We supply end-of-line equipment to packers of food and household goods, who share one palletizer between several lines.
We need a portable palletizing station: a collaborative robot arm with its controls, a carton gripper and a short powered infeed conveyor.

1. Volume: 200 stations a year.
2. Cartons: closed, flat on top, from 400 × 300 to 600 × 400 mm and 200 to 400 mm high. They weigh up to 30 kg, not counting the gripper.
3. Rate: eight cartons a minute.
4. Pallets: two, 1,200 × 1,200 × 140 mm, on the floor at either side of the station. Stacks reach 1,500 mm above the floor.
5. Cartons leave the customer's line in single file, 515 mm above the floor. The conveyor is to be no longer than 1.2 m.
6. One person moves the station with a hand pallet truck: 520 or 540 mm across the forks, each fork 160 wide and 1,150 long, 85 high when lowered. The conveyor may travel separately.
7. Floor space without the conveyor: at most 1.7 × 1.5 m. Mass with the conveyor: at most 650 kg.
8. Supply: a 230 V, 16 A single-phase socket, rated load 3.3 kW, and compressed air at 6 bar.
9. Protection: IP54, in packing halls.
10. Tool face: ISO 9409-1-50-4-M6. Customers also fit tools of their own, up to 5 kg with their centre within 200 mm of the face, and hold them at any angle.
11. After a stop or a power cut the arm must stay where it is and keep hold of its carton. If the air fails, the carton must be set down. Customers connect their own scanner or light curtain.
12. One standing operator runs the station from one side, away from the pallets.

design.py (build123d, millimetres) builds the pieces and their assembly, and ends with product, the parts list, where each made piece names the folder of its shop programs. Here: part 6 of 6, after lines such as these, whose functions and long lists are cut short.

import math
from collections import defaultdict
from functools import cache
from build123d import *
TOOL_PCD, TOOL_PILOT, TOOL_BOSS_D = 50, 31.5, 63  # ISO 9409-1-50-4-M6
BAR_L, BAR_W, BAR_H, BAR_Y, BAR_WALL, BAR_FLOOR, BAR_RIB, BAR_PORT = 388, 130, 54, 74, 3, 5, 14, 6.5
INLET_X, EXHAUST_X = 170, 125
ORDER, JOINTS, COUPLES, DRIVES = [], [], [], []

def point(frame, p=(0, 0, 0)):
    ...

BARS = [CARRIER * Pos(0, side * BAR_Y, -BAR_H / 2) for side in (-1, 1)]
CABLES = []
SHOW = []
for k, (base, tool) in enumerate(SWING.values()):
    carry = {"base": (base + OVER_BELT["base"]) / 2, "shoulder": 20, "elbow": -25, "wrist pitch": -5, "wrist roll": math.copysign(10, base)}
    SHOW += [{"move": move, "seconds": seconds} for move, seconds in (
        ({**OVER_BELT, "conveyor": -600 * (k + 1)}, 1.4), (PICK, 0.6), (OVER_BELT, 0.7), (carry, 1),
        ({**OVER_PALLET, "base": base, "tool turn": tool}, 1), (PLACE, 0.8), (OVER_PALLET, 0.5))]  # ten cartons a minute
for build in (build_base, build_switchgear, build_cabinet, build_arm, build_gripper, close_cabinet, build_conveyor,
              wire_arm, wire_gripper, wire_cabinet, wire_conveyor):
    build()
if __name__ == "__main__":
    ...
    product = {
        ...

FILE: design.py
        # Rails
        #   230 V 16 A: plug, covered supply terminals, door isolator, breaker C16, filter, drive supply; 3 x 2.5 mm2. The earth core goes to the
        #     backplate's lug, and straps from its bar to door, shell, panels and pedestal; arm and conveyor have an earth core in their cables.
        #     Behind the mains fuses: the control supply (4 A), and the conveyor (2 A) by its contactor, its covered terminals and the 8 mm cable.
        #     Both blocks lie at the backplate's foot, 300 from the terminals of the low voltages.
        #   48 V 62 A: drive supply, breaker C32, two contactors in series, terminal row, chopper, hybrid cable, base connector. From board to
        #     board run a red and a black core: 6 mm2 on XT60 to the elbow, then behind that board's 15 A fuse 2.5 mm2 on XT30 to the wrists.
        #     The bus carries power, not phase current: a cycle takes 20 A on average and 45 A at most. The controller holds the sum to
        #     30 A for good and 60 A for two seconds (wrists 12 and 30 A), which breaker, fuse and plugs bear.
        #   24 V 10 A: control supply, backup unit, then by 2 A fuses to motion controller, safety relay, coils, screen, lamps, fan, valve and sensors.
        #     The backup unit's diode output holds the arm's bus at 24 V when the contactors are open or the mains fail, so that boards,
        #     encoders, vacuum switches and brake coils stay supplied.
        #   12 V 0.6 A and 3.3 V 0.1 A: made on each drive board, for its gate drivers, controller, shunt amplifiers, encoder readers and the tool.
        # Loads
        #   Base and shoulder motors 48 A, 85 and 68 A peak; elbow 33 A, 64 A peak: bridge of the joint's large board, three 6 mm2 leads to its socket,
        #     which bears 50 A for good, and the peaks for the second that the drive allows them. At full speed the back EMF is 37, 39 and 38 V.
        #     The switches (80 V, 100 A) lose 27 W at 48 A, which pad and heat bridge take to the end shield with a rise of 60 K.
        #   Wrist motors: 9 A, 22 A peak; bridge of the joint's small board, three 1.5 mm2 leads to its 30 A socket.
        #   Brakes: 24 V 0.3 to 0.6 A, pulsed from the bus by the board's brake switch, two leads each. They close without current.
        #   Encoders: both readers of a joint are soldered to its board.
        #   Tool socket, from the last board: 12 V, the two vacuum switches in series on its input, the two release valves on its output.
        #   The violet cable has six cores: the CAN pair, its ground, and from the safety relay two torque-off channels and the brake release.
        #     The pair ends in 120 ohms in the motion controller and, by the switch on its board, in the tool joint.
        #   The signal terminals' 18 ways: these six, the conveyor's four stop cores, its run line and return, and six for a scanner or light curtain.
        #   Stop buttons: console by its own lead, conveyor through the 6 mm cable. They, the scanner and the reset button are inputs of the
        #     safety relay, which drops the two contactors, the conveyor's contactor and both torque-off channels. On each board either
        #     channel cuts the supply of all gate drivers: the bridge goes dead and the brake closes, whatever the firmware or the bus voltage.
        #   Brake release: the two upper console buttons are a two-hand control, one on each channel of the safety relay. Only while both are held
        #     does it pulse its third line, which feeds the brakes' drivers alone; the axis that is chosen on the screen sinks in steps, without torque.
        #   Start and pause buttons, pressure switch, four pallet sensors, two carton sensors: inputs of the motion controller, a lead each.
        #   Lamps, valve and the conveyor's run line (signal terminals, 6 mm cable): its outputs. The rollers stop when the carton sensors answer;
        #     a 30 kg carton asks 0.8 N m, and the motor's belt slips at 1.6 N m in a jam.
        # Air
        #   6 bar, 120 l/min: plug, check valve, service unit, 5 l receiver, latching valve, black hose to the base joint's elbow, 6 mm hose through
        #     the arm to the tool joint's elbow, white hose, Y, two ejectors. Each empties its bar to -0.6 bar; 42 cups on a carton hold 1,600 N,
        #     and the valves of the other 12 shut. Current on the release valves lets the carton go.
        #   Gauge and pressure switch read the receiver. The lockable shut-off vents it, and the cock on the rear skin drains it.
        #   If the supply fails, the pressure switch has the carton set down while the receiver runs the ejectors for 5 s. If a hose comes off, the
        #     ejectors' flaps only slow the loss: a carton that leaks 0.3 l/min a cup hangs for 9 s. The vacuum switches open after 2 s of these,
        #     and have it set down within 3 more. This is no safety function: nobody may stand under the load.
        "cables": CABLES,
        "order": ORDER,
        "show": SHOW,
        "spec": {"grams": 565000, "volts": 230, "watts": 3300, "ip": 54, "mates": [["Tool flange-1", f"PCD {TOOL_PCD}"]],
                 "flows": [{"of": "air", "bar": 6, "in": point(bar, (INLET_X, 0, BAR_H / 2 + 18)), "out": point(bar, (EXHAUST_X, 0, BAR_H / 2 + 8)), "bore": 3}
                           for bar in BARS]},
    }
